Subject: Servo motor for our feed axes

We build machine tools and handling robots and lease them with service included, so we run them ourselves and every repair is on our bill. For their feed axes we need an AC servo motor with a holding brake and position feedback, 5,000 a year. It is a middle-priced product: cost matters, but so does a stopped machine.

Ratings: 380 V, 1.8 kW, 11.5 Nm continuous at 1,500 rpm, 34.5 Nm for short accelerations, and 3,000 rpm for rapid moves at light load. Our drive gives 7 A continuous and 21 A peak. Feedback must resolve 23 bits per turn and keep count of turns with the supply off. With power off, the brake must hold the rated torque. Slow feeds must run smoothly, as ripple shows on the work.

It bolts to our standard 130 mm square face: pilot 110 h7, 5 mm high, and four M8 screws on a 145 mm circle. The shaft is 22 h6, 57 mm long, with an 8 x 7 x 40 key and an M6 end thread. A belt may pull 686 N across the shaft at mid-key, with 196 N along it either way. Under those loads the bearings should last 20,000 hours at rated speed.

Behind the face we have 230 mm, and 135 mm above the axis for the motor's connectors, with room for our cable plugs above that; the rest stays within the 130 mm square. Mass is at most 10 kg, so that one fitter can change it. Our cables end in a seven-pin MIL-C-5015 shell 20 plug for power and brake, and a seven-pin bayonet plug for feedback.

It works in still air up to 40 °C, with coolant splash: IP65 on the body, IP54 at the shaft. Our workshop must be able to change the feedback, connectors and shaft seal without drawing the rotor.

---

## What the axis asks for

The rating needs 11.5 Nm x 157 rad/s = 1.8 kW at the shaft. The belt pulls 32 mm ahead of the mounting face. With bearing centres 13.5 and 161 mm behind it, the front bearing carries 686 x 193 / 147.5 = 898 N and the rear one 212 N. The 230 mm behind the face must hold the winding, brake, rear bearing and feedback in one line.

## Main choices

| Choice | Taken | Alternative | Why it loses |
|---|---|---|---|
| Winding | 12 teeth, one coil each, 10 poles | coils spread over many slots | Coil heads reach 12 mm past the iron here. Spread ones take about 30, so the motor grows from 204 to about 240 mm |
| Brake place | between stator and rear plate | behind the rear bearing | Lining dust and stray field would sit beside the feedback, and the bearing span would shrink by about 29 mm |
| Body | extruded barrel, two cast ends | one cast barrel | 1° of draft over 140 mm is 2.4 mm a side to machine away |
| Feedback | magnet on the shaft end facing a sensor | optical disc | The disc needs a clean, closely set gap in a warm, oily machine |

The brake's place costs us in repair: the rear bearing must come off to change it.

## Torque from a 66 mm stack

The stator bore is 74 mm. Rated torque asks a pull along the air gap of 11.5 / (2 x π/4 x 0.074² x 0.066) = 20 kPa, reasonable without a fan. The peak asks three times that and saturates the iron.

Each coil has 51 turns of 1.06 mm wire, four coils in series per phase. I estimate 6.5 A at rated torque and the full 21 A at peak. At 3,000 rpm the hot motor induces 11.5 x 314 / (1.73 x 6.5) = 321 V, and about 360 V cold. That leaves little voltage for torque, hence light load only.

Each coil holds 74 g of copper, or 9.4 m of wire. A phase is about 1.0 Ω hot, so the copper loss is 3 x 6.5² x 1.0 = 127 W. It leaves through the barrel and the machine's face.

Twelve teeth and ten poles cog every 6°. Two magnet rows set 3° apart oppose each other's ripple. Each rotor lamination has its poles 1.5° off its key tab, so turning half of them over gives the offset from one die.

The magnets are bonded on. At 3,000 rpm each pulls outward with 0.0169 x 0.034 x 314² = 57 N. A 0.3 mm aramid band backs the bond and leaves 0.7 mm of air.

## Keeping the stator tight in aluminium

The stack is shrunk in with 0.16 mm of interference. With both pieces at 99 °C, aluminium outgrows steel by 11 x 10⁻⁶ x 122 x 79 = 0.11 mm, so about 0.05 remains, less the tolerances of both diameters, which must be set to leave a grip. Two 4 mm pins back the fit. Alone at peak torque they see 34.5 / 0.061 = 566 N, about 23 MPa in shear. Only 1 mm of each reaches into the stack, and the pressure there is still to be worked out.

## Shaft, bearings and brake

The shaft is C45. Bending is greatest near the front bearing, about 21 MPa. Peak torque gives 30 MPa in the 18 mm left under the key. A ring groove can multiply the 21 by up to four; C45 bears about 250 in reversed bending.

A 6205 in front is held both ways. A 6204 behind slides against a wave washer of 125 N, which takes up heat growth. An outward pull adds to the washer: 196 + 125 = 321 N. With a 14 kN rating, the front bearing's equivalent load is 0.56 x 898 + 1.8 x 321 = 1,080 N, and its life (14,000 / 1,080)³ = 2,180 million turns, or 24,000 h at 1,500 rpm.

The bought spring-applied brake holds 16 Nm, 1.4 times rated torque. It is for holding, not for stopping from peak torque. A power cut still closes it on a turning shaft, so the axis's energy must be checked against the maker's limit.

## Feedback at the hot end

A magnet in a brass holder turns 2.5 mm from the board. A battery in the cable keeps the count of turns. A steel washer screens the brake's field. I estimate the board at 98 °C in 40 °C air, so its chips must be 125 °C parts. Its JST PH plug is rated only 85 °C and must give way to a hotter type.

## Pieces and how 5,000 a year are made

| Pieces | Material | Process | What it asks of the shape |
|---|---|---|---|
| Housing | 6063-T6 | extruded, sawn, bored | one section throughout; screw ports in solid lands |
| Flange, rear plate, encoder cover, lid, power pedestal | A380 | die-cast, seats machined | draft, even walls, 0.6 mm stock |
| Shaft | C45 | turned, seal track hardened, seats ground | reliefs at ground shoulders |
| Stator and rotor laminations | M400-50A | stamped, 0.5 mm | rounded corners |
| Slot liners | PET | die-cut, creased | straight folds |
| Tooth insulators; encoder carrier | PA6-GF30 V0; PBT-GF30 | moulded | draft, thin walls |
| Connection ring, encoder board | FR4 | circuit boards | flat |
| Magnet holder; balance rings | brass C360; 6061-T6 | turned | round, holes drilled in a jig |
| Encoder shield | DC01 | stamped, plated | plain washer |
| Gaskets; dust cap | NBR; TPE | die-cut; moulded | flat; soft enough to strip |

Bearings, seals, brake, magnets, receptacles, rings and screws are bought.

## Leads and sealing

Three 1.5 mm² phase leads, an earth lead and two brake leads use six of the seven power pins, rated 23 A against the 21 A peak. Seven wires serve the feedback. All have slack, so a receptacle can be lifted for soldering. O-rings seal the three round joints, flat gaskets the connector boxes, and a lip seal the shaft.

## Assembly and repair

The stator drops into the hot housing. The front bearing goes into the flange, and both onto the rotor, pressed by the inner ring. The housing is lowered over the rotor on a guide, against the magnets' pull. Brake, rear bearing, rear plate and feedback follow from behind, and the connectors from above.

The feedback comes out under a four-screw cover, the seal from the front once the key is out, and the receptacles from above. The pedestal's four screws must come out before the power receptacle, because their washers overlap its corners.

## Check against the brief

| Target | Verdict |
|---|---|
| 11.5 Nm on 7 A, 34.5 Nm on 21 A, 3,000 rpm | to be tested; estimates fit, with no current to spare at peak; if it falls short, the stack must grow and take fewer turns |
| 23 bits, turns kept | to be tested; the board's chips are not chosen here and must be before release |
| Hold rated torque | met, 16 Nm |
| Smooth slow feed | to be tested |
| Mounting face and shaft | met: pilot 110 h7 x 5, holes on 145, shaft 22 h6 x 57, key 8 x 7 x 40, M6; an M8 cap head clears the body by 0.5 mm, a 16 mm washer does not fit |
| 686 N across, 196 N along | across and outward met; inward open: 196 N exceeds the washer's 125 N, so once heat loosens the front bearing in its aluminium seat, the shaft can shift 0.15 mm back to the retaining ring, until a shim takes up that play |
| 20,000 h bearings | met for fatigue with the shaft level: 24,000 h. Pointing down, when the rotor's 26 N adds to the outward pull, about 21,000 h and open: over 138 N from the washer, or 0.1 mm less room for it, misses, so that room needs a tolerance; grease life to be tested |
| 230 mm behind, 135 mm above, 130 mm square | met: 204, 118.4 with cap, 130 |
| 10 kg | to be weighed; declared 8.1, while the pieces add up to about 9 |
| 40 °C still air; IP65 and IP54 | heat missed until the feedback board's plug, rated 85 °C, is replaced by a hotter type; the rest to be tested |
| Cable plugs | power met: MS3102A20-15P, shell 20, seven pins; feedback open: the seven-pin bayonet's make and size must be matched to our plug |
| Repairs without drawing the rotor | met; new feedback needs realigning |
| Middle price | not costed; quotes must come first |

Weak spots still open: no thermometer in the winding, so only the drive's overload cut-out protects it until one is added; a burnt winding means a new housing and stator together, which our workshop has yet to agree to; and the feedback receptacle has no dust cap and needs one.

design.py (build123d, millimetres) builds the pieces and their assembly, and ends with product, the parts list, where each made piece names the folder of its shop programs. Its other words: bodies: what moves as one, the first standing still; joins: how the copies of a body hold; joints: a tree, each at 0 in the pose drawn; cables: drawn only; order: each copy with the way it comes from, and how far; show: about six seconds of the product at work; stands: false if it is held, hung or bolted down; mounted: what a wall, door or bench holds; part_of: the larger machine; in_place: wound, tied or threaded where it sits; carries: the load of its use; yearly: how many are made in a year; spec: the ratings, loads, sizes and flows of such a product; drives: what moves each axis; tools: tool points with their payload. Part 1 of 2:

FILE: design.py
"""AC servo motor, 130 mm frame: 380 V, 1.8 kW, 11.5 Nm at 1,500 rpm, with holding brake and 23-bit magnetic encoder.

The shaft points to +X and the mounting face is X = 0; stations along the axis are named ..._AT.
Pieces that lie on the axis are built about their own Z, with +Z toward the shaft end and +Y up.
"""

import functools
import math

from build123d import *


# ---------------------------------------------------------------- frame
FRAME = 130
AXIS_HEIGHT = FRAME / 2
FLANGE_T, NECK_T, HOUSING_LEN, PLATE_T, PAD_T, COVER_LEN = 12, 4, 140, 5, 7, 36
HOUSING_AT = -FLANGE_T - NECK_T
PLATE_AT = HOUSING_AT - HOUSING_LEN
COVER_AT = PLATE_AT - PLATE_T - PAD_T
SHOULDERS = 86  # over the lands beside the corner recesses
BARREL_D = 131  # floor of the grooves and of the corner recesses
GROOVES = [(17, 19.5), (22, 25), (27.5, 32.5)]  # from the middle of a side
RIB_R, RECESS_R = 0.5, 3
BODY_SCREW_PCD, BODY_SCREW_ANGLE, BODY_THREAD = 139, 32, 13
NOTCH_W, NOTCH_DEPTH = 13, 8

# Mounting face of the 130 frame: pilot 110 h7, four holes for M8 on a circle of 145
PILOT_D, PILOT_PLAY, PILOT_H, MOUNT_PCD, MOUNT_HOLE, FLANGE_CORNER_D = 110, 0.02, 5, 145, 9, 165

# Die castings
STOCK = 0.6  # on faces that are machined
DRAFT_LONG, DRAFT, DRAFT_CORE, DRAFT_SHORT, DRAFT_POCKET = 1, 1.5, 2, 2.5, 3.5
CAST_R, POCKET_R = 1.2, 2.5
LEAD_IN = 0.5

# Spigots with O-rings, fit H7/g6
SPIGOT_H, SPIGOT_WALL, SPIGOT_PLAY = 5, 3.5, 0.04
CORD, GLAND_DEPTH, GLAND_W, GLAND_FROM = 1.5, 1.15, 2, 0.6
FRONT_BORE, STATOR_D, REAR_BORE, COVER_BORE = 123, 122, 120, 68

# Tap drill and pitch; clearance holes; captive spring washers, and toothed ones pressed flat
TAPS = {2.5: (2.05, 0.45), 3: (2.5, 0.5), 4: (3.3, 0.7), 5: (4.2, 0.8), 6: (5, 1)}
CLEAR = {2.5: 2.9, 3: 3.4, 4: 4.5, 5: 5.5}
WASHER_T, TOOTHED_T = {3: 0.8, 4: 1, 5: 1.2}, 0.4
DRILL_POINT = 140

# ---------------------------------------------------------------- bearings and seal
FRONT_BEARING, FRONT_BEARING_AT = (25, 52, 15), -6  # 6205, located
REAR_BEARING, REAR_BEARING_AT = (20, 47, 14), -154  # 6204, floating
SEAL, SEAL_AT = (24, 40, 7), 4.5
SEAT_FIT, SEAL_FIT = 0.02, 0.2  # M7 for the front bearing; the seal is sold this much over its bore
SEAL_STOP_BORE, SEAL_STOP_T, BEARING_RELIEF_D = 36, 1.5, 46
BOSS_D, BOSS_END = 61, -26
BORE_RING = (55, 2, 2.15)  # DIN 472 52: groove diameter, ring, groove width
SHAFT_RING = (23.9, 1.2, 1.3)  # DIN 471 25
FLANGE_RIBS, PLATE_RIBS, RIB_T = 8, 6, 2.5
WEB, FLANGE_RIB_TOP = 3.5, -15
MOAT_D, MOAT_DEPTH, CORNER_PAD, DISH, DISH_DEPTH = 121, 8.5, (47, 27.5), (45.5, 101), 3  # reliefs round and in the pilot
WAVE, WAVES, WAVE_H, WAVE_DRAWN = (39, 46, 0.5), 4, 1.5, 1.7
SHIELD_D, SHIELD_T, SHIELD_HOLE = 46.6, 1, 14
SHIELD_AT = REAR_BEARING_AT - REAR_BEARING[2] - WAVE_H
PLATE_HUB_D, PLATE_HOLE, PLATE_BOSS_D, PLATE_BOSS_LEN, FLOAT_PLAY = 54, 38, 10, 6.5, 0.02

# ---------------------------------------------------------------- stator
TEETH, POLES = 12, 10
SHEET, SHEETS = 0.5, 132
STACK, STACK_AT = SHEET * SHEETS, -36
STACK_END = STACK_AT - STACK
STATOR_BORE, SHRINK_FIT = 74, 0.16
FIRST_TOOTH = 105  # degrees; a slot lies under the lead hole
TOOTH_W, SLOT_MOUTH = 9, 3.4
TIP_EDGE, TIP_ROOT, SLOT_FLOOR = 37.3, 38.9, 55.5  # along the middle of a tooth
PEG_AT, PEG_HOLE = 57.5, 2.5
WELD_NOTCHES, WELD_NOTCH_R, PUNCH_R = 6, 1, 0.4
PIN, PIN_PLAY, PIN_NOTCH, PIN_STATIONS = (4, 5), 0.02, (4.2, 1.2), (-52, -86)  # two pins from below clock the stack and back its shrink fit
LINER_T, LINER_R, LINER_OVER = 0.25, 0.5, 2.5
COIL_FROM, COIL_TO, COIL_BUILD = 39.3, 53, (4, 7.4)
SADDLE_R, CHEEK_T, INNER_CHEEK, OUTER_CHEEK = 2, 1.5, (16.8, 10.5), (25, 13)  # the winding needle passes between neighbours
SADDLE_H = LINER_OVER + SADDLE_R
WIRE_D, COIL_END_AT, COIL_END_PITCH, COIL_END_HOLE = 1.06, 47.8, 8, 1.4
BOARD_T = 1.6
RING_D, RING_BORE = 116, 77
RING_AT = STACK_END - OUTER_CHEEK[1]
TERMINAL_R, TERMINAL_ANGLES, TERMINAL_HOLE = 54.3, (102, 90, 78), 2  # U, V, W

# ---------------------------------------------------------------- rotor
CORE_D, CORE_BORE = 64, 30.12
CORE_HOLE, CORE_HOLE_PCD = 9.5, 45
TAB_W, TAB_TIP, CORE_KEYWAY_W, CORE_KEYWAY_FLOOR = 5.9, 13.1, 6, 12.8
POLE_RIB = (1.8, 0.8)
ROW_OFFSET = 3  # degrees between the magnet rows: half a cogging period
MAGNET_CROWN, MAGNET_EDGE, MAGNET_ARC, GLUE = 4, 3, 32, 0.04
BAND_T = 0.3
BALANCE_D, BALANCE_T, BALANCE_HUB_D, BALANCE_LEN, BALANCE_BORE = 68, 3, 40, 8, 30
BALANCE_HOLE, BALANCE_PCD = 4, 58

# ---------------------------------------------------------------- shaft
SHAFT_D, SHAFT_LEN, SHAFT_CHAMFER = 22, 57, 1  # 22 h6
KEY, KEY_AT, KEYWAY_DEPTH, KEY_FIT = (8, 7, 40), 32, 4, 0.02  # DIN 6885 A, keyway P9
END_THREAD, END_CENTRE, TAIL_CENTRE = 20, 8, 3  # M6 and the centre holes
JOURNAL_FIT, CORE_FIT, SLIP_FIT = 0.01, 0.07, 0.04  # k5; press of the balance rings; hubs
COLLAR_D, CORE_LEAD_D, RELIEF = 33, 29, 0.3
HUB_BORE, HUB_AT, HUB_LEN, HUB_KEY = 25, -124, 16, (8, 7, 14)
TAIL_NECK_D, TAIL_D, TAIL_FLAT, TAIL_LEN, HOLDER_AT = 12, 8, 3.5, 7, -175

# ---------------------------------------------------------------- brake
BRAKE_D, BRAKE_BORE, BRAKE_BODY = 92, 48, 17
BRAKE_COIL = (66, 81, 13)
ARMATURE_T, DISC_T, DISC_D, DISC_PLAY, COUNTER_T = 4, 5, 78, 0.1, 3
SPACER_LEN = ARMATURE_T + DISC_T + 2 * DISC_PLAY
BRAKE_AT = REAR_BEARING_AT
BRAKE_PCD, BRAKE_THREAD, BRAKE_PLAY = 57, 7, 0.1
SPACER_D, SPACER_PCD = 5, 86
BRAKE_SPRING, BRAKE_SPRINGS = (6.5, 11), 6
SPLINE_D, SPLINE_TEETH, SPLINE_H = 36, 18, 2

# ---------------------------------------------------------------- encoder
HOLDER_D, HOLDER_LEN, SENSOR_MAGNET, SET_SCREW_AT = 15, 12.5, (10, 2.5), 3.5
CARRIER_AT = COVER_AT - SPIGOT_H
CARRIER_D, CARRIER_H, CARRIER_WALL, CARRIER_EAR_D, CARRIER_THREAD, MOULDED_PLAY = 47, 17, 2, 7, 7.5, 0.2
BOARD_D, BOARD_AT = 47, CARRIER_AT - CARRIER_H
POST_AT, POST_D, PEG_D, BOARD_PEG_HOLE, BOARD_SCREW_HOLE, POST_HOLE = 20.3, 4.4, 2, 2.2, 2.4, 1.7
BOARD_SCREW_ANGLES, BOARD_PEG_ANGLES = (0, 180), (135, 270)
SOCKET_PINS, SOCKET_PITCH, SOCKET_ROW, SOCKET_HOLE = 7, 2, 12.5, 0.75  # JST PH
SOCKET, SOCKET_BACK, PLUG, PLUG_IN, PLUG_GRIP = (15.9, 7.6, 4.8), 1.35, (14.6, 6.9, 3.6), 4.9, 0.06

# ---------------------------------------------------------------- cover and connectors
COVER_D, COVER_END_T, COVER_FLANGE_D, COVER_FLANGE_T = 73, 2.5, 80, 3.5
COVER_SCREWS, EAR_R, COVER_THREAD = (74, 43), 4.5, 7
TOWER, TOWER_TOP = 36, 61
TOWER_FLOOR, TOWER_WALL, TOWER_COLUMN_R, WINDOW, WINDOW_AT = 37.5, 3, 5, (14, 16), -22
TOWER_AT = COVER_AT - COVER_LEN / 2
GASKET_T, GASKET_FITTED = 1, 0.85
LID_T, LID_R, LID_SCREWS, LID_HOLE, LID_THREAD = 4, 2, 29, 14, 6.5
SIGNAL_FLANGE, SIGNAL_FLANGE_T, SIGNAL_SCREWS, SIGNAL_BARREL = 23, 4, 18, (17, 9)
SIGNAL_BACK, LID_PAD, SIGNAL_THREAD = (13, 8), 2.5, 4
PEDESTAL, PEDESTAL_H, PEDESTAL_AT, PEDESTAL_R = (50, 44), 32, -130.5, 1.5
PEDESTAL_SCREWS, PEDESTAL_HOLE = (42, 36), 3.2
PEDESTAL_WALL, COLUMN_R = 3, 4.8
# Power receptacle to MIL-C-5015, shell 20, sunk into the pedestal
POWER_FLANGE, POWER_FLANGE_T, POWER_SCREWS, POWER_BARREL = 38, 2.5, 29.4, (31.75, 18.5)
POWER_BACK, POWER_HOLE, POWER_LEDGE, POWER_THREAD, CONTACT_R, CUP_LEN = (26, 8), 27, 3, 5, 7, 5
POWER_BOSS = (8, 7.6)  # closes the threads of the receptacle
CAP_D, CAP_H, CAP_RIM, CAP_TOP, CAP_GRIP = 36.5, 17, 40.5, 2, 0.9
CAP_TAB_D, CAP_TAB_AT, CAP_TAB_ANGLE = 9.5, 22.5, 246
LEAD_HOLE, GROMMET_BORE, GROMMET_GRIP, GROMMET_LIP = 20, 16, 6.2, 1.5
EARTH_AT, LUG_ANGLE, LUG_T, LUG_D, LUG_REACH, LUG_BARREL = (-143.5, 12), 18, 0.8, 8, 12, (4, 5)

LID_Z = AXIS_HEIGHT + TOWER_TOP + GASKET_FITTED
SIGNAL_Z = LID_Z + LID_T + GASKET_FITTED
PEDESTAL_Z = FRAME + GASKET_FITTED
POWER_Z = PEDESTAL_Z + PEDESTAL_H - POWER_FLANGE_T
ON_FLOOR = (Align.CENTER, Align.CENTER, Align.MIN)
HANGING = (Align.CENTER, Align.CENTER, Align.MAX)


# ================================================================ patterns and helpers
def polar(radius, angle):
    return radius * math.cos(math.radians(angle)), radius * math.sin(math.radians(angle))


def turned_by(point, angle):
    return polar(math.hypot(*point), math.degrees(math.atan2(point[1], point[0])) + angle)


def circle_of(pcd, count, first=0):
    return [polar(pcd / 2, first + k * 360 / count) for k in range(count)]


def corners_of(length, width):
    return [(a * length / 2, b * width / 2) for a, b in ((1, 1), (-1, 1), (-1, -1), (1, -1))]


def lean(height, angle):
    return height * math.tan(math.radians(angle))


MOUNT_HOLES = circle_of(MOUNT_PCD, 4, 45)
BODY_SCREWS = circle_of(BODY_SCREW_PCD, 4, BODY_SCREW_ANGLE)
SCREW_PORTS = BODY_SCREWS + circle_of(BODY_SCREW_PCD, 4, -BODY_SCREW_ANGLE)
BRAKE_SCREWS = circle_of(BRAKE_PCD, 3)
CARRIER_SCREWS = circle_of(BRAKE_PCD, 3, 60)
SPACERS = circle_of(SPACER_PCD, 3, 30)
SPRING_POCKETS = circle_of(BRAKE_PCD, BRAKE_SPRINGS, 30)
BOARD_SCREWS = [polar(POST_AT, a) for a in BOARD_SCREW_ANGLES]
BOARD_PEGS = [polar(POST_AT, a) for a in BOARD_PEG_ANGLES]
SOCKET_HOLES = [((k - (SOCKET_PINS - 1) / 2) * SOCKET_PITCH, SOCKET_ROW) for k in range(SOCKET_PINS)]
TOOTH_ANGLES = [FIRST_TOOTH + k * 360 / TEETH for k in range(TEETH)]
COIL_ENDS = [[turned_by((COIL_END_AT, side * COIL_END_PITCH / 2), a) for side in (-1, 1)] for a in TOOTH_ANGLES]
TERMINALS = [polar(TERMINAL_R, a) for a in TERMINAL_ANGLES]
FIRST_POLE = 90 + ROW_OFFSET / 2
CONTACTS = dict(zip(("V", "W", "brake +", "earth", "brake -", "U"), circle_of(2 * CONTACT_R, 6)))


def half_section(points):
    """A section to revolve about Z, through (radius, z) or (radius, z, corner radius)."""
    with BuildSketch() as section:
        Polygon(*[p[:2] for p in points], align=None)
        for r, z, radius in [p for p in points if len(p) == 3]:
            fillet(section.vertices().sort_by_distance((r, z, 0))[0], radius)
    return Plane.XZ * section.sketch


def drafted(outline, height, angle, end_radius=0):
    """An outline on z = 0 drawn up or down, narrowing by the draft angle."""
    with BuildPart() as prism:
        extrude(outline, abs(height), dir=(0, 0, height))
        draft([f for f in prism.faces() if abs(f.normal_at().Z) < 0.5], Plane((0, 0, 0), z_dir=(0, 0, height)), angle)
        if end_radius:
            fillet(prism.edges().group_by(Axis.Z)[-1 if height > 0 else 0], end_radius)
    return prism.part


def drill_depth(size, thread):
    return thread + 2 * TAPS[size][1]


def drill_tip(diameter):
    return lean(diameter / 2, 90 - DRILL_POINT / 2)


def tapped_hole(size, thread):
    """A blind thread from z = 0 down, with its tap drill and the drill's point."""
    core, end = TAPS[size][0], drill_depth(size, thread)
    with BuildPart() as hole:
        revolve(half_section([(0, 0), (size / 2, 0), (size / 2, -thread), (core / 2, -thread), (core / 2, -end), (0, -end - drill_tip(core))]), Axis.Z)
    return hole.part


def spigot(bore, root, way, groove=True):
    """Outline of a spigot for that bore, from its root to its tip, with the O-ring's groove."""
    r, floor = (bore - SPIGOT_PLAY) / 2, bore / 2 - GLAND_DEPTH
    gland = [(r, GLAND_FROM), (floor, GLAND_FROM), (floor, GLAND_FROM + GLAND_W), (r, GLAND_FROM + GLAND_W)] if groove else []
    return [(radius, root + way * along) for radius, along in [(r, 0), *gland, (r, SPIGOT_H - LEAD_IN), (r - LEAD_IN, SPIGOT_H)]]


def field(inner_d, outer_d, ribs, rib_t=RIB_T, boss_d=0):
    """The field of a ring between the rib along +X and the next one."""
    with BuildSketch() as sector:
        Polygon((0, 0), (outer_d, 0), polar(outer_d, 360 / ribs), align=None)
        Circle(outer_d / 2, mode=Mode.INTERSECT)
        Circle(inner_d / 2, mode=Mode.SUBTRACT)
        with PolarLocations(outer_d / 2, ribs):
            Rectangle(outer_d, rib_t, mode=Mode.SUBTRACT)
        if boss_d:
            with PolarLocations((BRAKE_PCD + PLATE_BOSS_LEN) / 2, ribs):
                SlotCenterToCenter(PLATE_BOSS_LEN, boss_d, mode=Mode.SUBTRACT)
        fillet(sector.vertices(), POCKET_R)
    return sector.sketch


@functools.cache
def ribbed_outline():
    """The section that housing, flange neck and rear plate share."""
    with BuildSketch() as outline:
        Rectangle(FRAME, SHOULDERS)
        Rectangle(SHOULDERS, FRAME)
        for side in (0, 90, 180, 270):
            for near, far in GROOVES[1:] if side == 90 else GROOVES:  # a wider band on top seats the pedestal
                with Locations(Rot(Z=side) * Pos(FRAME / 2, 0)), GridLocations(1, near + far, 1, 2):
                    Rectangle(24, far - near, mode=Mode.SUBTRACT)
        Circle(BARREL_D / 2)
        Rectangle(FRAME, FRAME, mode=Mode.INTERSECT)
        fillet([v for v in outline.vertices() if min(abs(v.X), abs(v.Y)) > SHOULDERS / 2 - 1 and max(abs(v.X), abs(v.Y)) < FRAME / 2 - 1], RECESS_R)
        fillet([v for v in outline.vertices() if max(abs(v.X), abs(v.Y)) > FRAME / 2 - 0.01 or min(abs(v.X), abs(v.Y)) < GROOVES[-1][1] + 0.01], RIB_R)
    return outline.sketch


def cover_outline(grow=0):
    """The cover's flange with its four ears."""
    with BuildSketch() as outline:
        Circle(COVER_FLANGE_D / 2 + grow)
        RectangleRounded(*(s + 2 * (EAR_R + grow) for s in COVER_SCREWS), EAR_R + grow)
        fillet([v for v in outline.vertices() if abs(v.X) < COVER_SCREWS[0] / 2 - 1 and abs(v.Y) > 1], 2)
    return outline.sketch


def room_outline(size, screws, wall, column):
    """The inside of a connector box: a rectangle less a column at each screw."""
    with BuildSketch() as room:
        Rectangle(size[0] - 2 * wall, size[1] - 2 * wall)
        with Locations(*corners_of(*screws)):
            Circle(column, mode=Mode.SUBTRACT)
        fillet(room.vertices(), POCKET_R)
    return room.sketch


def rounded_square(length, width, radius):
    with BuildSketch() as outline:
        RectangleRounded(length, width, radius)
    return outline.sketch


# ================================================================ frame
def moat_outline():
    """The cored relief between the pilot and the rim and corner pads of the mounting face"""
    with BuildSketch() as corner_pad:
        with Locations((CORNER_PAD[0], CORNER_PAD[1])):
            Rectangle(FRAME / 2, FRAME / 2, align=(Align.MIN, Align.MIN))
        with Locations(MOUNT_HOLES[0]):
            Circle(MOUNT_HOLE / 2 + 3)
    with BuildSketch() as moat:
        Rectangle(FRAME - 2 * WEB, FRAME - 2 * WEB)
        with PolarLocations(0, 4):
            add(corner_pad.sketch, mode=Mode.SUBTRACT)
        Circle(MOAT_D / 2)
        fillet(moat.vertices(), 2)
        Circle(PILOT_D / 2 + STOCK + 0.1, mode=Mode.SUBTRACT)
    return moat.sketch


def flange_casting():
    """The front flange as it leaves the die, with a gate diaphragm in its bore; z = 0 is the mounting face."""
    rim, wall, tip = FRONT_BORE / 2 + STOCK, FRONT_BORE / 2 - SPIGOT_WALL, HOUSING_AT - SPIGOT_H - STOCK
    pilot, top, end = PILOT_D / 2 + STOCK, PILOT_H + STOCK, BOSS_END - STOCK
    seat, seal, seal_floor = FRONT_BEARING[1] / 2 - STOCK, SEAL[1] / 2 - STOCK, SEAL_AT - SEAL[2] + STOCK
    neck, relief, dish, under_moat = HOUSING_AT - STOCK, BEARING_RELIEF_D / 2 - STOCK, PILOT_H - DISH_DEPTH, -MOAT_DEPTH - RIB_T
    with BuildSketch() as plate:
        Rectangle(FRAME, FRAME)
        Circle(FLANGE_CORNER_D / 2, mode=Mode.INTERSECT)
    with BuildSketch() as notch:
        with Locations((BODY_SCREWS[0][0] + NOTCH_W / 2, BODY_SCREWS[0][1])):
            SlotCenterToCenter(NOTCH_W, NOTCH_W)
    with BuildPart() as casting:
        with Locations((0, 0, -FLANGE_T)):
            add(drafted(plate.sketch, FLANGE_T + STOCK, DRAFT))
            add(drafted(ribbed_outline(), -NECK_T - STOCK, DRAFT_SHORT))
        revolve(half_section([(0, top), (pilot - 0.2, top), (pilot + 0.1, STOCK), (pilot + 0.1, -FLANGE_T + 1), (rim + 2, -FLANGE_T + 1), (rim + 2, neck), (rim + 0.1, neck, CAST_R), (rim - 0.2, tip),
                              (BOSS_D / 2 + 1, tip), (BOSS_D / 2 + 0.5, end), (0, end)]), Axis.Z)
        # Open notches for the heads of the body screws, and the cored mounting holes
        with Locations((0, 0, -NOTCH_DEPTH)), PolarLocations(0, 4):
            add(drafted(notch.sketch, NOTCH_DEPTH + 1, -DRAFT_POCKET), mode=Mode.SUBTRACT)
        with Locations((0, 0, -FLANGE_T)), Locations(*MOUNT_HOLES):
            Cone(MOUNT_HOLE / 2 - 0.2, MOUNT_HOLE / 2 + 0.4, FLANGE_T + STOCK, align=ON_FLOOR, mode=Mode.SUBTRACT)
        # Pockets between radial ribs round the bearing boss
        revolve(half_section([(BOSS_D / 2 + 1, end), (BOSS_D / 2 + 4, FLANGE_RIB_TOP, 2), (wall - 3.5, FLANGE_RIB_TOP, 2), (wall + 0.5, end)]), Axis.Z, mode=Mode.SUBTRACT)
        with Locations((0, 0, end)), PolarLocations(0, FLANGE_RIBS):
            add(drafted(field(BOSS_D - 1, 2 * wall + 0.5, FLANGE_RIBS, RIB_T - 1), under_moat - end, DRAFT_CORE, CAST_R), mode=Mode.SUBTRACT)
        with Locations((0, 0, under_moat - 2)), PolarLocations(0, FLANGE_RIBS):
            add(drafted(field(BOSS_D + 0.2, PILOT_D - WEB, FLANGE_RIBS, RIB_T + 0.2), dish - WEB - under_moat + 2, DRAFT_POCKET, CAST_R), mode=Mode.SUBTRACT)
        # A moat round the pilot and a dish in it keep the walls even
        with Locations((0, 0, STOCK)):
            add(drafted(moat_outline(), -MOAT_DEPTH - STOCK, DRAFT_POCKET, CAST_R), mode=Mode.SUBTRACT)
        revolve(half_section([(DISH[0] / 2, top), (DISH[0] / 2 + 1, dish, CAST_R), (DISH[1] / 2 - 1, dish, CAST_R), (DISH[1] / 2, top)]), Axis.Z, mode=Mode.SUBTRACT)
        # Cored seats of bearing and seal
        revolve(half_section([(0, end), (seat + 0.3, end), (seat - 0.4, FRONT_BEARING_AT - STOCK, 1), (relief, FRONT_BEARING_AT - STOCK),
                              (relief - 0.2, seal_floor - WEB + 0.8, 1), (0, seal_floor - WEB + 0.8)]), Axis.Z, mode=Mode.SUBTRACT)
        revolve(half_section([(0, top), (seal + 0.3, top), (seal - 0.2, seal_floor, 1), (0, seal_floor)]), Axis.Z, mode=Mode.SUBTRACT)
    return casting.part


def flange_pilot():
    r = (PILOT_D - PILOT_PLAY) / 2
    return [(r - LEAD_IN, PILOT_H), (r, PILOT_H - LEAD_IN), (r, 0)]


def seal_bore():
    r, floor = SEAL[1] / 2, SEAL_AT - SEAL[2]
    return [(r + LEAD_IN, PILOT_H), (r, PILOT_H - LEAD_IN), (r, floor), (SEAL_STOP_BORE / 2, floor), (SEAL_STOP_BORE / 2, floor - SEAL_STOP_T)]


def front_bearing_bore():
    r, step = (FRONT_BEARING[1] - SEAT_FIT) / 2, SEAL_AT - SEAL[2] - SEAL_STOP_T
    return [(r + LEAD_IN, BOSS_END), (r, BOSS_END + LEAD_IN), (r, FRONT_BEARING_AT), (BEARING_RELIEF_D / 2, FRONT_BEARING_AT), (BEARING_RELIEF_D / 2, step)]


def make_front_flange():
    tip = HOUSING_AT - SPIGOT_H
    with BuildPart() as flange:
        add(flange_casting())
        # Pilot and mounting face
        revolve(half_section([(0, PILOT_H), *flange_pilot(), (FRAME, 0), (FRAME, PILOT_H + 2), (0, PILOT_H + 2)]), Axis.Z, mode=Mode.SUBTRACT)
        # Housing face, spigot and end of the boss
        revolve(half_section([(FRAME, HOUSING_AT), *spigot(FRONT_BORE, HOUSING_AT, -1), (BOSS_D / 2 + 9, tip), (BOSS_D / 2 + 9, BOSS_END), (0, BOSS_END), (0, BOSS_END - 2), (FRAME, BOSS_END - 2)]), Axis.Z, mode=Mode.SUBTRACT)
        # Seats of seal and bearing, and the groove of the retaining ring
        revolve(half_section([(0, PILOT_H), *seal_bore(), *front_bearing_bore()[::-1], (0, BOSS_END)]), Axis.Z, mode=Mode.SUBTRACT)
        with Locations((0, 0, FRONT_BEARING_AT - FRONT_BEARING[2])):
            Cylinder(BORE_RING[0] / 2, BORE_RING[2], align=HANGING, mode=Mode.SUBTRACT)
        with Locations(*MOUNT_HOLES):
            Hole(MOUNT_HOLE / 2)
        with Locations(*BODY_SCREWS):
            Hole(CLEAR[5] / 2)
    return flange.part


def housing_bore():
    """From the front end: spigot seat, stator seat down to its shoulder, spigot seat."""
    seat_start, shoulder = STACK_AT - HOUSING_AT + 1, STACK_END - HOUSING_AT
    return [(FRONT_BORE / 2 + LEAD_IN, 0), (FRONT_BORE / 2, -LEAD_IN), (FRONT_BORE / 2, seat_start + 2), (STATOR_D / 2, seat_start),
            (STATOR_D / 2, shoulder), (REAR_BORE / 2, shoulder), (REAR_BORE / 2, LEAD_IN - HOUSING_LEN), (REAR_BORE / 2 + LEAD_IN, -HOUSING_LEN)]


def make_housing():
    """An extrusion; z = 0 is its front end."""
    top = Plane((0, FRAME / 2, -HOUSING_AT), x_dir=(0, 0, 1), z_dir=(0, 1, 0))
    with BuildPart() as housing:
        extrude(ribbed_outline(), HOUSING_LEN, dir=(0, 0, -1))
        revolve(half_section([(0, 0), *housing_bore(), (0, -HOUSING_LEN)]), Axis.Z, mode=Mode.SUBTRACT)
        # A screw port runs along each land; four are tapped at both ends
        with Locations(*SCREW_PORTS):
            Hole(TAPS[5][0] / 2)
        with Locations(*BODY_SCREWS), Locations((0, 0, 0), (0, 0, BODY_THREAD - HOUSING_LEN)):
            Cylinder(5 / 2, BODY_THREAD, align=HANGING, mode=Mode.SUBTRACT)
        # Under the pedestal: lead hole, pedestal screws and earth screw
        with Locations(top):
            with Locations((PEDESTAL_AT, 0)):
                CounterSinkHole(LEAD_HOLE / 2, LEAD_HOLE / 2 + LEAD_IN, 12, 90)
                with GridLocations(*PEDESTAL_SCREWS, 2, 2):
                    Hole(3 / 2, 12)
            with Locations(EARTH_AT):
                Hole(4 / 2, 12)
        # Underneath: the stator's pins
        with Locations(Rot(Z=180) * top.location), Locations(*[(at, 0) for at in PIN_STATIONS]):
            Hole(PIN[0] / 2, 8)
    return housing.part


def plate_casting():
    """The rear plate as it leaves the die, with a gate diaphragm in its bore; z = 0 is its face on the housing."""
    rim, wall, tip = REAR_BORE / 2 + STOCK, REAR_BORE / 2 - SPIGOT_WALL, SPIGOT_H + STOCK
    pad, end, nose = -PLATE_T - PAD_T, CARRIER_AT - PLATE_AT - STOCK, COVER_BORE / 2 + STOCK
    seat, floor = REAR_BEARING[1] / 2 - STOCK, SHIELD_AT - SHIELD_T - PLATE_AT + STOCK
    brake_face, step = BRAKE_AT - PLATE_AT + STOCK, BRAKE_D / 2 - STOCK
    with BuildSketch() as kidney:
        SlotArc(CenterArc((0, 0), COVER_BORE / 2 - 1, -9, 18, mode=Mode.PRIVATE), 11)
    with BuildSketch() as boss_core:
        SlotCenterToCenter(PLATE_BOSS_LEN, PLATE_BOSS_D - WEB)
    with BuildPart() as casting:
        with Locations((0, 0, STOCK)):
            add(drafted(ribbed_outline(), -PLATE_T - STOCK, DRAFT_SHORT))
        with Locations((0, 0, -PLATE_T)):
            add(drafted(cover_outline(0.2), -PAD_T - STOCK, DRAFT_CORE))
        fillet(casting.faces().filter_by(Plane.XY).sort_by(Axis.Z)[1].inner_wires()[0].edges(), 0.6)
        # Spigots, brake seat and bearing seat
        revolve(half_section([(0, pad), (nose + 2, pad), (nose + 2, pad - STOCK), (nose + 0.1, pad - STOCK, CAST_R), (nose - 0.2, end), (0, end)]), Axis.Z)
        revolve(half_section([(0, 0), (rim + 2, 0), (rim + 2, STOCK), (rim + 0.1, STOCK, CAST_R), (rim - 0.2, tip), (step + 0.2, tip), (step - 0.1, brake_face), (0, brake_face)]), Axis.Z)
        revolve(half_section([(0, brake_face), (seat + 0.3, brake_face), (seat - 0.4, floor, 1), (0, floor)]), Axis.Z, mode=Mode.SUBTRACT)
        # Pockets between the ribs, and deeper ones under the pad
        with Locations((0, 0, tip)), PolarLocations(0, PLATE_RIBS):
            add(drafted(field(PLATE_HUB_D - 1, 2 * wall, PLATE_RIBS, RIB_T, PLATE_BOSS_D), WEB - PLATE_T - tip, DRAFT_POCKET, CAST_R), mode=Mode.SUBTRACT)
        with PolarLocations(0, PLATE_RIBS, 180 / PLATE_RIBS):
            add(drafted(kidney.sketch, pad + RIB_T, DRAFT_POCKET, CAST_R), mode=Mode.SUBTRACT)
        with Locations((0, 0, brake_face)), PolarLocations((BRAKE_PCD + PLATE_BOSS_LEN) / 2, PLATE_RIBS):
            add(drafted(boss_core.sketch, pad + 1.5 - brake_face, DRAFT_POCKET, CAST_R), mode=Mode.SUBTRACT)
    return casting.part


def brake_seat():
    r = (BRAKE_D + BRAKE_PLAY) / 2
    return [(r + LEAD_IN, SPIGOT_H), (r, SPIGOT_H - LEAD_IN), (r, BRAKE_AT - PLATE_AT)]


def rear_bearing_bore():
    r, face, floor = (REAR_BEARING[1] + FLOAT_PLAY) / 2, BRAKE_AT - PLATE_AT, SHIELD_AT - SHIELD_T - PLATE_AT
    return [(r + LEAD_IN, face), (r, face - LEAD_IN), (r, floor), (PLATE_HOLE / 2, floor), (PLATE_HOLE / 2, CARRIER_AT - PLATE_AT)]


def make_rear_plate():
    pad, end = COVER_AT - PLATE_AT, CARRIER_AT - PLATE_AT
    with BuildPart() as plate:
        add(plate_casting())
        # Housing face, spigot, brake seat and bearing seat
        revolve(half_section([(FRAME, 0), *spigot(REAR_BORE, 0, 1), *brake_seat(), *rear_bearing_bore(), (0, end), (0, SPIGOT_H + 2), (FRAME, SPIGOT_H + 2)]), Axis.Z, mode=Mode.SUBTRACT)
        # Face and spigot for the cover
        revolve(half_section([(FRAME, pad), *spigot(COVER_BORE, pad, -1), (0, end), (0, end - 2), (FRAME, end - 2)]), Axis.Z, mode=Mode.SUBTRACT)
        with Locations(*BODY_SCREWS):
            Hole(CLEAR[5] / 2)
        with Locations(*BRAKE_SCREWS):
            Hole(CLEAR[4] / 2)
        with Locations(*corners_of(*COVER_SCREWS)), Locations(Pos(Z=pad) * Rot(X=180)):
            add(tapped_hole(3, COVER_THREAD), mode=Mode.SUBTRACT)
        with Locations(*CARRIER_SCREWS), Locations(Pos(Z=end) * Rot(X=180)):
            add(tapped_hole(3, CARRIER_THREAD), mode=Mode.SUBTRACT)
    return plate.part


def cover_hollow():
    """The room of the encoder"""
    mouth, depth = COVER_BORE / 2 - 0.3, COVER_LEN - COVER_END_T
    with BuildPart() as hollow:
        revolve(half_section([(0, STOCK), (mouth, STOCK), (mouth - lean(depth, DRAFT_CORE), -depth, 2), (0, -depth)]), Axis.Z)
    return hollow.part


def tower_top(height=TOWER_TOP):
    return Plane((0, height, -COVER_LEN / 2), x_dir=(0, 0, 1), z_dir=(0, 1, 0))


def tower_room():
    return room_outline((TOWER, TOWER), (LID_SCREWS, LID_SCREWS), TOWER_WALL, TOWER_COLUMN_R)


def cover_casting():
    """The encoder cover as it leaves the die; z = 0 is its face on the rear plate."""
    r, taper, top, back = COVER_D / 2, lean(COVER_LEN, DRAFT_LONG), TOWER_TOP + STOCK, 0.2 - COVER_LEN
    with BuildPart() as casting:
        with BuildSketch(Plane.XZ):
            Polygon(((TOWER + taper) / 2, STOCK), (-(TOWER + taper) / 2, STOCK), (-(TOWER - taper) / 2, back), ((TOWER - taper) / 2, back), align=None)
        extrude(amount=top, dir=(0, 1, 0))
        fillet(casting.edges().filter_by(Axis.Y).group_by(Axis.Z)[0], 0.8)
        revolve(half_section([(0, 0), (r + 2, 0), (r + 2, -COVER_FLANGE_T), (r, -COVER_FLANGE_T, CAST_R), (r - taper, -COVER_LEN, CAST_R), (0, -COVER_LEN)]), Axis.Z)
        with Locations((0, 0, STOCK)):
            add(drafted(cover_outline(), -COVER_FLANGE_T - STOCK, DRAFT_SHORT))
        add(cover_hollow(), mode=Mode.SUBTRACT)
        # Room under the lid, and the window for the lead
        with Locations(tower_top(top)):
            add(drafted(tower_room(), TOWER_FLOOR - top, DRAFT_CORE, CAST_R), mode=Mode.SUBTRACT)
        with Locations(tower_top(TOWER_FLOOR + 2)), Locations((WINDOW_AT + COVER_LEN / 2, 0)):
            add(drafted(rounded_square(WINDOW[1], WINDOW[0], 3), -10, DRAFT_POCKET), mode=Mode.SUBTRACT)
    return casting.part


def cover_seat():
    r = COVER_BORE / 2
    return [(r + LEAD_IN, 0), (r, -LEAD_IN), (r, -SPIGOT_H - LEAD_IN), (r - 1, -SPIGOT_H - LEAD_IN - 1)]


def make_encoder_cover():
    with BuildPart() as cover:
        add(cover_casting())
        split(bisect_by=Plane.XY, keep=Keep.BOTTOM)
        split(bisect_by=tower_top(), keep=Keep.BOTTOM)
        revolve(half_section([(0, 0), *cover_seat(), (0, cover_seat()[-1][1])]), Axis.Z, mode=Mode.SUBTRACT)
        with GridLocations(*COVER_SCREWS, 2, 2):
            Hole(CLEAR[3] / 2)
        with Locations(tower_top()), GridLocations(LID_SCREWS, LID_SCREWS, 2, 2):
            add(tapped_hole(2.5, LID_THREAD), mode=Mode.SUBTRACT)
    return cover.part


def lid_casting():
    """The lid as it leaves the die, with a gate diaphragm in its opening; z = 0 is its face on the gasket."""
    core, depth = LID_HOLE / 2 - 0.3, LID_PAD + LID_T - 2
    with BuildPart() as casting:
        add(drafted(rounded_square(TOWER, TOWER, LID_R), LID_T, DRAFT_SHORT, 0.5))
        # A pad underneath closes the threads of the receptacle
        add(drafted(rounded_square(SIGNAL_FLANGE, SIGNAL_FLANGE, (SIGNAL_FLANGE - SIGNAL_SCREWS) / 2), -LID_PAD, DRAFT_SHORT, 0.5))
        revolve(half_section([(0, -LID_PAD), (core, -LID_PAD), (core - lean(depth, 5), depth - LID_PAD, 1), (0, depth - LID_PAD)]), Axis.Z, mode=Mode.SUBTRACT)
    return casting.part


def make_encoder_lid():
    with BuildPart() as lid:
        add(lid_casting())
        Hole(LID_HOLE / 2)
        with GridLocations(LID_SCREWS, LID_SCREWS, 2, 2):
            Hole(CLEAR[2.5] / 2)
        with Locations((0, 0, LID_T)), GridLocations(SIGNAL_SCREWS, SIGNAL_SCREWS, 2, 2):
            add(tapped_hole(2.5, SIGNAL_THREAD), mode=Mode.SUBTRACT)
    return lid.part


def pedestal_room():
    return room_outline(PEDESTAL, PEDESTAL_SCREWS, PEDESTAL_WALL, COLUMN_R)


RECESS_FLOOR = PEDESTAL_H - POWER_FLANGE_T - GASKET_FITTED


def pedestal_casting():
    """The power pedestal as it leaves the die; z = 0 is its face on the gasket."""
    ceiling, recess = RECESS_FLOOR - POWER_LEDGE, POWER_FLANGE + 0.4
    with BuildPart() as casting:
        with Locations((0, 0, -STOCK)):
            add(drafted(rounded_square(*PEDESTAL, PEDESTAL_R), PEDESTAL_H + STOCK, DRAFT_LONG, 0.5))
            add(drafted(pedestal_room(), ceiling + STOCK, DRAFT_CORE, CAST_R), mode=Mode.SUBTRACT)
        # Screw bosses, recess and opening for the receptacle
        with Locations((0, 0, RECESS_FLOOR)):
            with GridLocations(POWER_SCREWS, POWER_SCREWS, 2, 2):
                Cone(POWER_BOSS[0] / 2 - lean(POWER_BOSS[1], DRAFT_POCKET), POWER_BOSS[0] / 2 + 0.3, POWER_BOSS[1], align=HANGING)
            add(drafted(rounded_square(recess, recess, (recess - POWER_SCREWS) / 2), PEDESTAL_H - RECESS_FLOOR, -DRAFT_POCKET), mode=Mode.SUBTRACT)
            Cone(POWER_HOLE / 2, POWER_HOLE / 2 + lean(POWER_LEDGE, DRAFT_POCKET), POWER_LEDGE, align=HANGING, mode=Mode.SUBTRACT)
    return casting.part


def make_power_pedestal():
    with BuildPart() as pedestal:
        add(pedestal_casting())
        split(bisect_by=Plane.XY, keep=Keep.TOP)
        with GridLocations(*PEDESTAL_SCREWS, 2, 2):
            Hole(PEDESTAL_HOLE / 2)
        with Locations((0, 0, RECESS_FLOOR)), GridLocations(POWER_SCREWS, POWER_SCREWS, 2, 2):
            add(tapped_hole(3, POWER_THREAD), mode=Mode.SUBTRACT)
    return pedestal.part


def box_gasket(size, radius, room, screws, hole):
    with BuildPart() as gasket:
        with BuildSketch():
            RectangleRounded(*size, radius)
            add(room, mode=Mode.SUBTRACT)
            with GridLocations(*screws, 2, 2):
                Circle(hole / 2, mode=Mode.SUBTRACT)
        extrude(amount=GASKET_T)
    return gasket.part


def make_pedestal_gasket():
    return box_gasket(PEDESTAL, PEDESTAL_R, pedestal_room(), PEDESTAL_SCREWS, PEDESTAL_HOLE)


def make_lid_gasket():
    return box_gasket((TOWER, TOWER), LID_R, tower_room(), (LID_SCREWS, LID_SCREWS), 3)


def make_dust_cap():
    """z = 0 is the inside of its top, on the receptacle's mouth."""
    bore, skirt = (POWER_BARREL[0] - CAP_GRIP) / 2, CAP_H - CAP_TOP
    with BuildSketch() as top:
        Circle(CAP_RIM / 2)
        with Locations((CAP_TAB_AT / 2, 0)):
            SlotCenterToCenter(CAP_TAB_AT, CAP_TAB_D)
        fillet([v for v in top.vertices() if 0 < v.X < CAP_RIM / 2 - 0.1], 2)
    with BuildPart() as cap:
        add(drafted(top.sketch, CAP_TOP, 3, 0.8))
        revolve(half_section([(bore, 0), (CAP_D / 2 + 0.1, 0), (CAP_D / 2 - 0.1, -skirt, 0.5), (bore + 0.7, -skirt), (bore + 0.13, 1 - skirt)]), Axis.Z)
    return cap.part


# ================================================================ stator
def slot_wall():
    """One side of a slot, with the tooth along +X: edge of the tip, root of the tip, corner of the floor."""
    half = 180 / TEETH
    edge = lean(TIP_EDGE, half) - SLOT_MOUTH / 2 / math.cos(math.radians(half))
    return [(TIP_EDGE, edge), (TIP_ROOT, TOOTH_W / 2), (SLOT_FLOOR, TOOTH_W / 2)]


def across_slot(wall):
    """Both sides of a slot that lies along +X, from one side of it."""
    side = [turned_by(p, -180 / TEETH) for p in wall]
    return side + [(x, -y) for x, y in side[::-1]]


def slot_outline():
    """A slot along +X, open into the bore."""
    mouth = STATOR_BORE / 2 - 2
    return [(mouth, -SLOT_MOUTH / 2), *across_slot(slot_wall()), (mouth, SLOT_MOUTH / 2)]


def make_stator_lamination():
    with BuildSketch() as slot:
        Polygon(*slot_outline(), align=None)
        fillet(slot.vertices(), PUNCH_R)
    with BuildPart() as lamination:
        with BuildSketch():
            Circle((STATOR_D + SHRINK_FIT) / 2)
            Circle(STATOR_BORE / 2, mode=Mode.SUBTRACT)
            with PolarLocations(0, TEETH, 180 / TEETH):
                add(slot.sketch, mode=Mode.SUBTRACT)
            with PolarLocations(PEG_AT, TEETH):
                Circle(PEG_HOLE / 2, mode=Mode.SUBTRACT)
            with PolarLocations(STATOR_D / 2, WELD_NOTCHES):
                Circle(WELD_NOTCH_R, mode=Mode.SUBTRACT)
            with PolarLocations(STATOR_D / 2, 1, 270 - FIRST_TOOTH):
                RectangleRounded(2 * PIN_NOTCH[1], PIN_NOTCH[0], PUNCH_R, mode=Mode.SUBTRACT)
        extrude(amount=SHEET)
    return lamination.part


def make_stator_pin():
    with BuildPart() as pin:
        Cylinder((PIN[0] - PIN_PLAY) / 2, PIN[1], align=ON_FLOOR)
        chamfer(pin.edges().filter_by(GeomType.CIRCLE), 0.2)
    return pin.part


def liner_path():
    """The corners of a liner's outside; its lips cover the tips of the teeth up to the slot's mouth."""
    return across_slot(slot_wall())


def make_slot_liner():
    """It stands out of the stack at both ends, which keeps the wire off the edges of the iron."""
    with BuildPart() as liner:
        with BuildSketch():
            with BuildLine():
                FilletPolyline(*liner_path(), radius=LINER_R + LINER_T)
                offset(amount=LINER_T, side=Side.LEFT)
            make_face()
        extrude(amount=STACK + 2 * LINER_OVER, dir=(0, 0, 1))
    return liner.part


SADDLE_W, WING_FROM = TOOTH_W - MOULDED_PLAY, LINER_OVER + MOULDED_PLAY


def make_tooth_insulator():
    """Sits on one end of a tooth along +X, between the ends of two liners; z = 0 is the end of the stack."""
    inner, outer = COIL_FROM - MOULDED_PLAY / 2 - CHEEK_T / 2, COIL_TO + CHEEK_T / 2
    with BuildPart() as insulator:
        for at, (across, high) in ((inner, INNER_CHEEK), (outer, OUTER_CHEEK)):
            with BuildSketch(mode=Mode.PRIVATE) as foot:
                with Locations((at, 0)):
                    Rectangle(CHEEK_T, across)
            cheek = drafted(foot.sketch, high, 0.7)
            add(cheek.fillet(5, cheek.edges().group_by(Axis.Z)[-1].sort_by(SortBy.LENGTH)[:2]))
        # The wings of both cheeks clear the liners
        with Locations((inner, 0), (outer, 0)), GridLocations(1, SADDLE_W + OUTER_CHEEK[0], 1, 2):
            Box(2 * CHEEK_T, OUTER_CHEEK[0], WING_FROM, align=ON_FLOOR, mode=Mode.SUBTRACT)
        with BuildSketch(Plane.YZ.offset(inner)) as saddle:
            Rectangle(SADDLE_W, SADDLE_H, align=(Align.CENTER, Align.MIN))
            fillet(saddle.vertices().group_by(Axis.Y)[-1], SADDLE_R)
        extrude(amount=outer - inner)
        with Locations((PEG_AT - 1.5, 0)):
            add(drafted(rounded_square(5.8, 6, 1), CHEEK_T, 2))
        with Locations((PEG_AT, 0)):
            Cone(PEG_HOLE / 2 - MOULDED_PLAY, (PEG_HOLE - MOULDED_PLAY) / 2, 2.5, align=HANGING)
    return insulator.part


def make_coil():
    """51 turns round a tooth along +X, drawn as one block with both ends to the rear; z = 0 is the middle of the stack"""
    width, length, corner = TOOTH_W + 2 * LINER_T + 0.2, STACK + 2 * SADDLE_H, SADDLE_R
    with BuildPart() as coil:
        for at, build in zip((COIL_FROM, COIL_TO), COIL_BUILD):
            with BuildSketch(Plane.YZ.offset(at)):
                RectangleRounded(width + 2 * build, length + 2 * build, corner + build)
        loft(ruled=True)
        with BuildSketch(Plane.YZ.offset(COIL_FROM)):
            RectangleRounded(width, length, corner)
        extrude(amount=COIL_TO - COIL_FROM, mode=Mode.SUBTRACT)
        with Locations((COIL_END_AT, 0, -length / 2 - 2)), GridLocations(1, COIL_END_PITCH, 1, 2):
            Cylinder(WIRE_D / 2, OUTER_CHEEK[1] - SADDLE_H + BOARD_T - 0.5, align=HANGING)
    return coil.part


def make_connection_ring():
    with BuildPart() as ring:
        with BuildSketch():
            Circle(RING_D / 2)
            Circle(RING_BORE / 2, mode=Mode.SUBTRACT)
            with Locations(*[end for pair in COIL_ENDS for end in pair]):
                Circle(COIL_END_HOLE / 2, mode=Mode.SUBTRACT)
            with Locations(*TERMINALS):
                Circle(TERMINAL_HOLE / 2, mode=Mode.SUBTRACT)
        extrude(amount=BOARD_T)
    return ring.part


# ================================================================ rotor
def shaft_front(stock=0):
    """The shaft's outline from its end to the collar, with stock on the ground seats."""
    r, seal, journal = SHAFT_D / 2 + stock, SEAL[0] / 2 + stock, (FRONT_BEARING[0] + JOURNAL_FIT) / 2 + stock
    step, collar = SEAL_AT - SEAL[2], FRONT_BEARING_AT - FRONT_BEARING[2]
    return [(SHAFT_D / 2 - SHAFT_CHAMFER, SHAFT_LEN), (r, SHAFT_LEN - SHAFT_CHAMFER - stock), (r, PILOT_H + 1.5), (seal, PILOT_H - 0.3),
            (seal, step), (journal, step - 0.7), (journal, collar), (COLLAR_D / 2, collar), (COLLAR_D / 2, STACK_AT + BALANCE_LEN)]


def shaft_rear(stock=0):
    """The shaft's outline from its tail to the collar"""
    tail, hub = (TAIL_D - SLIP_FIT) / 2, (HUB_BORE - SLIP_FIT) / 2
    journal, core = (REAR_BEARING[0] + JOURNAL_FIT) / 2 + stock, (BALANCE_BORE + CORE_FIT) / 2 + stock
    end, neck, seat_end = HOLDER_AT - TAIL_LEN, REAR_BEARING_AT - REAR_BEARING[2], STACK_END - BALANCE_LEN
    return [(tail - LEAD_IN, end), (tail, end + LEAD_IN), (tail, HOLDER_AT), (TAIL_NECK_D / 2, HOLDER_AT), (TAIL_NECK_D / 2, neck),
            (journal - stock - LEAD_IN, neck), (journal, neck + LEAD_IN + stock), (journal, REAR_BEARING_AT), (hub - 0.3, REAR_BEARING_AT), (hub, REAR_BEARING_AT + 0.3),
            (hub, HUB_AT), (CORE_LEAD_D / 2, HUB_AT), (CORE_LEAD_D / 2, seat_end - 2), (core, seat_end), (core, STACK_AT + BALANCE_LEN)]


# Grooves as (floor diameter, station of the rear wall): two for retaining rings, three as reliefs at ground shoulders
SHAFT_GROOVES = [(SHAFT_RING[0], FRONT_BEARING_AT), (FRONT_BEARING[0] - 2 * RELIEF, FRONT_BEARING_AT - FRONT_BEARING[2]),
                 (BALANCE_BORE - 2 * RELIEF, STACK_AT + BALANCE_LEN - SHAFT_RING[2]), (SHAFT_RING[0], HUB_AT - HUB_LEN - SHAFT_RING[2]),
                 (REAR_BEARING[0] - 2 * RELIEF, REAR_BEARING_AT - SHAFT_RING[2])]
# Keyways as (width, floor above the axis, stations of the ends)
KEYWAYS = [(KEY[0] - KEY_FIT, SHAFT_D / 2 - KEYWAY_DEPTH, KEY_AT + KEY[2] / 2, KEY_AT - KEY[2] / 2),
           (CORE_KEYWAY_W, CORE_KEYWAY_FLOOR, STACK_AT + 4, HUB_AT - 4),
           (HUB_KEY[0] - KEY_FIT, HUB_BORE / 2 - KEYWAY_DEPTH, HUB_AT - (HUB_LEN - HUB_KEY[2]) / 2, HUB_AT - (HUB_LEN + HUB_KEY[2]) / 2)]


def make_shaft():
    """z = 0 lies in the mounting face."""
    end = HOLDER_AT - TAIL_LEN
    with BuildPart() as shaft:
        revolve(half_section([(0, SHAFT_LEN), *shaft_front(), *shaft_rear()[::-1], (0, end)]), Axis.Z)
        for floor, at in SHAFT_GROOVES:
            revolve(half_section([(floor / 2, at), (COLLAR_D, at), (COLLAR_D, at + SHAFT_RING[2]), (floor / 2, at + SHAFT_RING[2])]), Axis.Z, mode=Mode.SUBTRACT)
        for width, floor, front, rear in KEYWAYS:
            with BuildSketch(Plane((0, floor, (front + rear) / 2), x_dir=(0, 0, 1), z_dir=(0, 1, 0))):
                SlotOverall(front - rear, width)
            extrude(amount=10, mode=Mode.SUBTRACT)
        # Flat for the holder's set screw, end thread and centre holes
        with Locations((0, TAIL_FLAT, HOLDER_AT - 1)):
            Box(TAIL_D, 2, TAIL_LEN, align=(Align.CENTER, Align.MIN, Align.MAX), mode=Mode.SUBTRACT)
        with Locations((0, 0, SHAFT_LEN)):
            add(tapped_hole(6, END_THREAD), mode=Mode.SUBTRACT)
            Cone(0, END_CENTRE / 2, lean(END_CENTRE / 2, 60), align=HANGING, mode=Mode.SUBTRACT)
        with Locations((0, 0, end)):
            Cone(TAIL_CENTRE / 2, 0, lean(TAIL_CENTRE / 2, 60), align=ON_FLOOR, mode=Mode.SUBTRACT)
    return shaft.part


def make_rotor_lamination():
    """Its poles stand half the row offset beside its key tab, so that turned over it gives the second row"""
    with BuildPart() as lamination:
        with BuildSketch():
            Circle(CORE_D / 2)
            with PolarLocations(CORE_D / 2, POLES, FIRST_POLE + 180 / POLES):
                RectangleRounded(2 * POLE_RIB[1], POLE_RIB[0], PUNCH_R)
            with PolarLocations(CORE_HOLE_PCD / 2, POLES, FIRST_POLE):
                Circle(CORE_HOLE / 2, mode=Mode.SUBTRACT)
            Circle(CORE_BORE / 2, mode=Mode.SUBTRACT)
            with Locations((0, TAB_TIP)):
                RectangleRounded(TAB_W, 3, PUNCH_R, align=(Align.CENTER, Align.MIN))
        extrude(amount=SHEET)
    return lamination.part

def make_magnet():
    """An arc on +X of the rotor's axis, thick at its crown"""
    r, half = CORE_D / 2 + GLUE, MAGNET_ARC / 2
    with BuildPart() as magnet:
        with BuildSketch():
            with BuildLine():
                seat = ThreePointArc(polar(r, -half), (r, 0), polar(r, half))
                crown = ThreePointArc(polar(r + MAGNET_EDGE, -half), (CORE_D / 2 + MAGNET_CROWN, 0), polar(r + MAGNET_EDGE, half))
                Line(seat @ 0, crown @ 0)
                Line(seat @ 1, crown @ 1)
            make_face()
        extrude(amount=STACK / 4 - 0.1, both=True)
    return magnet.part


def tube(bore, outside, length):
    with BuildPart() as ring:
        Cylinder(outside / 2, length, align=ON_FLOOR)
        Hole(bore / 2)
    return ring.part


def make_rotor_band():
    """Aramid tape in resin over the magnets"""
    return tube(CORE_D + 2 * MAGNET_CROWN, CORE_D + 2 * (MAGNET_CROWN + BAND_T), STACK)


def balance_outline():
    return [(BALANCE_HUB_D / 2 - LEAD_IN, BALANCE_LEN), (BALANCE_HUB_D / 2, BALANCE_LEN - LEAD_IN), (BALANCE_HUB_D / 2, BALANCE_T + 1), (BALANCE_HUB_D / 2 + 1, BALANCE_T),
            (BALANCE_D / 2 - LEAD_IN, BALANCE_T), (BALANCE_D / 2, BALANCE_T - LEAD_IN), (BALANCE_D / 2, 0)]


def make_balance_ring():
    """Clamps the rotor stack; its holes take balancing putty"""
    r = BALANCE_BORE / 2
    with BuildPart() as ring:
        revolve(half_section([*balance_outline(), (r + LEAD_IN, 0), (r, LEAD_IN), (r, BALANCE_LEN - LEAD_IN), (r + LEAD_IN, BALANCE_LEN)]), Axis.Z)
        with PolarLocations(BALANCE_PCD / 2, POLES):
            Hole(BALANCE_HOLE / 2)
    return ring.part


def parallel_key(width, height, length):
    """DIN 6885 A, lying along Z on y = 0."""
    with BuildPart() as key:
        with BuildSketch(Plane((0, 0, 0), x_dir=(0, 0, 1), z_dir=(0, 1, 0))):
            SlotOverall(length, width)
        extrude(amount=height)
        chamfer(key.edges().group_by(Axis.Y)[0] + key.edges().group_by(Axis.Y)[-1], 0.3)
    return key.part


def make_key():
    return parallel_key(*KEY)


def make_hub_key():
    return parallel_key(*HUB_KEY)


# ================================================================ bearings, rings and seals
def bearing_race(bore, outside):
    """Radius of the balls' track, of a ball, and of the inner ring's shoulder."""
    return (bore + outside) / 4, 0.15 * (outside - bore), bore / 2 + 0.16 * (outside - bore)


def inner_ring(bore, outside, width, balls):
    """Drawn in one piece with its balls, and without their cage"""
    track, ball, shoulder = bearing_race(bore, outside)
    with BuildPart() as ring:
        revolve(half_section([(bore / 2, 0, 0.8), (shoulder, 0), (shoulder, width), (bore / 2, width, 0.8)]), Axis.Z)
        with Locations((0, 0, width / 2)), PolarLocations(track, balls, 90):
            Sphere(ball, rotation=(0, 90, 0))
    return ring.part


def outer_ring(bore, outside, width):
    """With both seals."""
    track, ball, shoulder = bearing_race(bore, outside)
    lip, inside = shoulder + 0.1, track + 0.62 * ball
    with BuildPart() as ring:
        revolve(half_section([(outside / 2, 0, 0.8), (outside / 2, width, 0.8), (inside, width), (inside, width - 0.4), (lip, width - 0.4), (lip, width - 1.4),
                              (inside, width - 1.4), (inside, 1.4), (lip, 1.4), (lip, 0.4), (inside, 0.4), (inside, 0)]), Axis.Z)
        with Locations((0, 0, width / 2)):
            Torus(track, ball + 0.03, mode=Mode.SUBTRACT)
    return ring.part


def make_front_inner_ring():
    return inner_ring(*FRONT_BEARING, 9)


def make_front_outer_ring():
    return outer_ring(*FRONT_BEARING)


def make_rear_inner_ring():
    return inner_ring(*REAR_BEARING, 8)


def make_rear_outer_ring():
    return outer_ring(*REAR_BEARING)


def open_ring(outside, inside, thickness, eye_at, eye_d):
    """A retaining ring between two circles (radius, drop of the centre), open at the top between two eyes."""
    with BuildPart() as ring:
        with BuildSketch():
            for (radius, drop), mode in ((outside, Mode.ADD), (inside, Mode.SUBTRACT)):
                with Locations((0, -drop)):
                    Circle(radius, mode=mode)
            with PolarLocations(eye_at, 2, 90 - math.degrees(4 / eye_at), 4 * math.degrees(4 / eye_at)):
                Circle(eye_d / 2)
                Circle(1, mode=Mode.SUBTRACT)
            with Locations((0, eye_at)):
                Rectangle(5, 16, mode=Mode.SUBTRACT)
        extrude(amount=thickness)
    return ring.part


def make_bore_ring():
    r = BORE_RING[0] / 2
    return open_ring((r, 0), (r - 3.5, -1.2), BORE_RING[1], r - 3.6, 6.2)


def make_shaft_ring():
    r = SHAFT_RING[0] / 2
    return open_ring((r + 2.3, 0.7), (r, 0), SHAFT_RING[1], r + 2.3, 4.2)


def make_wave_washer():
    """Free it is 2.4 high, and gives 125 N in its room of 1.5; drawn only 0.2 higher than that room"""
    rise = (WAVE_DRAWN - WAVE[2]) / 2
    with BuildPart() as washer:
        rims = [Spline(*[(*polar(d / 2, a), rise * (1 + math.cos(math.radians(WAVES * a)))) for a in range(0, 360, 9)], periodic=True, mode=Mode.PRIVATE) for d in WAVE[:2]]
        add(Solid.extrude(Face.make_surface_from_curves(*(rim.edge() for rim in rims)), (0, 0, WAVE[2])))
    return washer.part


def make_encoder_shield():
    """Seat of the wave washer, and screen against the brake's field."""
    return tube(SHIELD_HOLE, SHIELD_D, SHIELD_T)


def make_shaft_seal():
    """Lip seal with a dust lip; z = 0 is its closed outer face."""
    r, outside, width = SEAL[0] / 2, (SEAL[1] + SEAL_FIT) / 2, SEAL[2]
    with BuildPart() as seal:
        revolve(half_section([(r, -0.6), (r + 1.5, 0), (outside - 0.4, 0), (outside, -0.4), (outside, 0.8 - width), (outside - 0.4, -width), (outside - 2.5, -width), (outside - 2.5, -1.8),
                              (r + 2.6, -1.8), (r + 2.2, -3.8), (r + 3, -5), (r + 2.4, -6.2), (r + 0.8, -6.2), (r - 0.2, -5.2), (r + 1.1, -3), (r + 1.1, -1.2), (r, -1)]), Axis.Z)
    return seal.part


def o_ring(bore):
    """Stretched on the floor of the groove of the spigot for that bore."""
    with BuildPart() as ring:
        Torus(bore / 2 - GLAND_DEPTH + CORD / 2, CORD / 2)
    return ring.part


def make_front_o_ring():
    return o_ring(FRONT_BORE)


def make_rear_o_ring():
    return o_ring(REAR_BORE)


def make_cover_o_ring():
    return o_ring(COVER_BORE)


# ================================================================ brake, drawn released; z = 0 is its back
def make_brake_body():
    with BuildPart() as body:
        add(tube(BRAKE_BORE, BRAKE_D, BRAKE_BODY))
        chamfer(body.edges().group_by(Axis.Z)[0], LEAD_IN)
        with Locations((0, 0, BRAKE_BODY - BRAKE_COIL[2])):
            add(tube(*BRAKE_COIL), mode=Mode.SUBTRACT)
        with Locations((0, 0, BRAKE_BODY)):
            with Locations(*SPRING_POCKETS):
                Hole(BRAKE_SPRING[0] / 2 + 0.25, BRAKE_SPRING[1])
            with Locations(*SPACERS):
                Hole(3 / 2, 6)
        with Locations(*BRAKE_SCREWS):
            Hole(4 / 2, BRAKE_THREAD)
    return body.part


def make_brake_coil():
    return tube(*BRAKE_COIL[:2], BRAKE_COIL[2] - 0.5)


def make_brake_spring():
    return tube(BRAKE_SPRING[0] - 2.4, *BRAKE_SPRING)


def make_brake_armature():
    with BuildPart() as armature:
        add(tube(BRAKE_BORE, BRAKE_D, ARMATURE_T))
        with BuildSketch():
            with PolarLocations(SPACER_PCD / 2 + 2, 3, 30):
                SlotCenterToCenter(4, SPACER_D + 0.2)
        extrude(amount=ARMATURE_T, mode=Mode.SUBTRACT)
    return armature.part
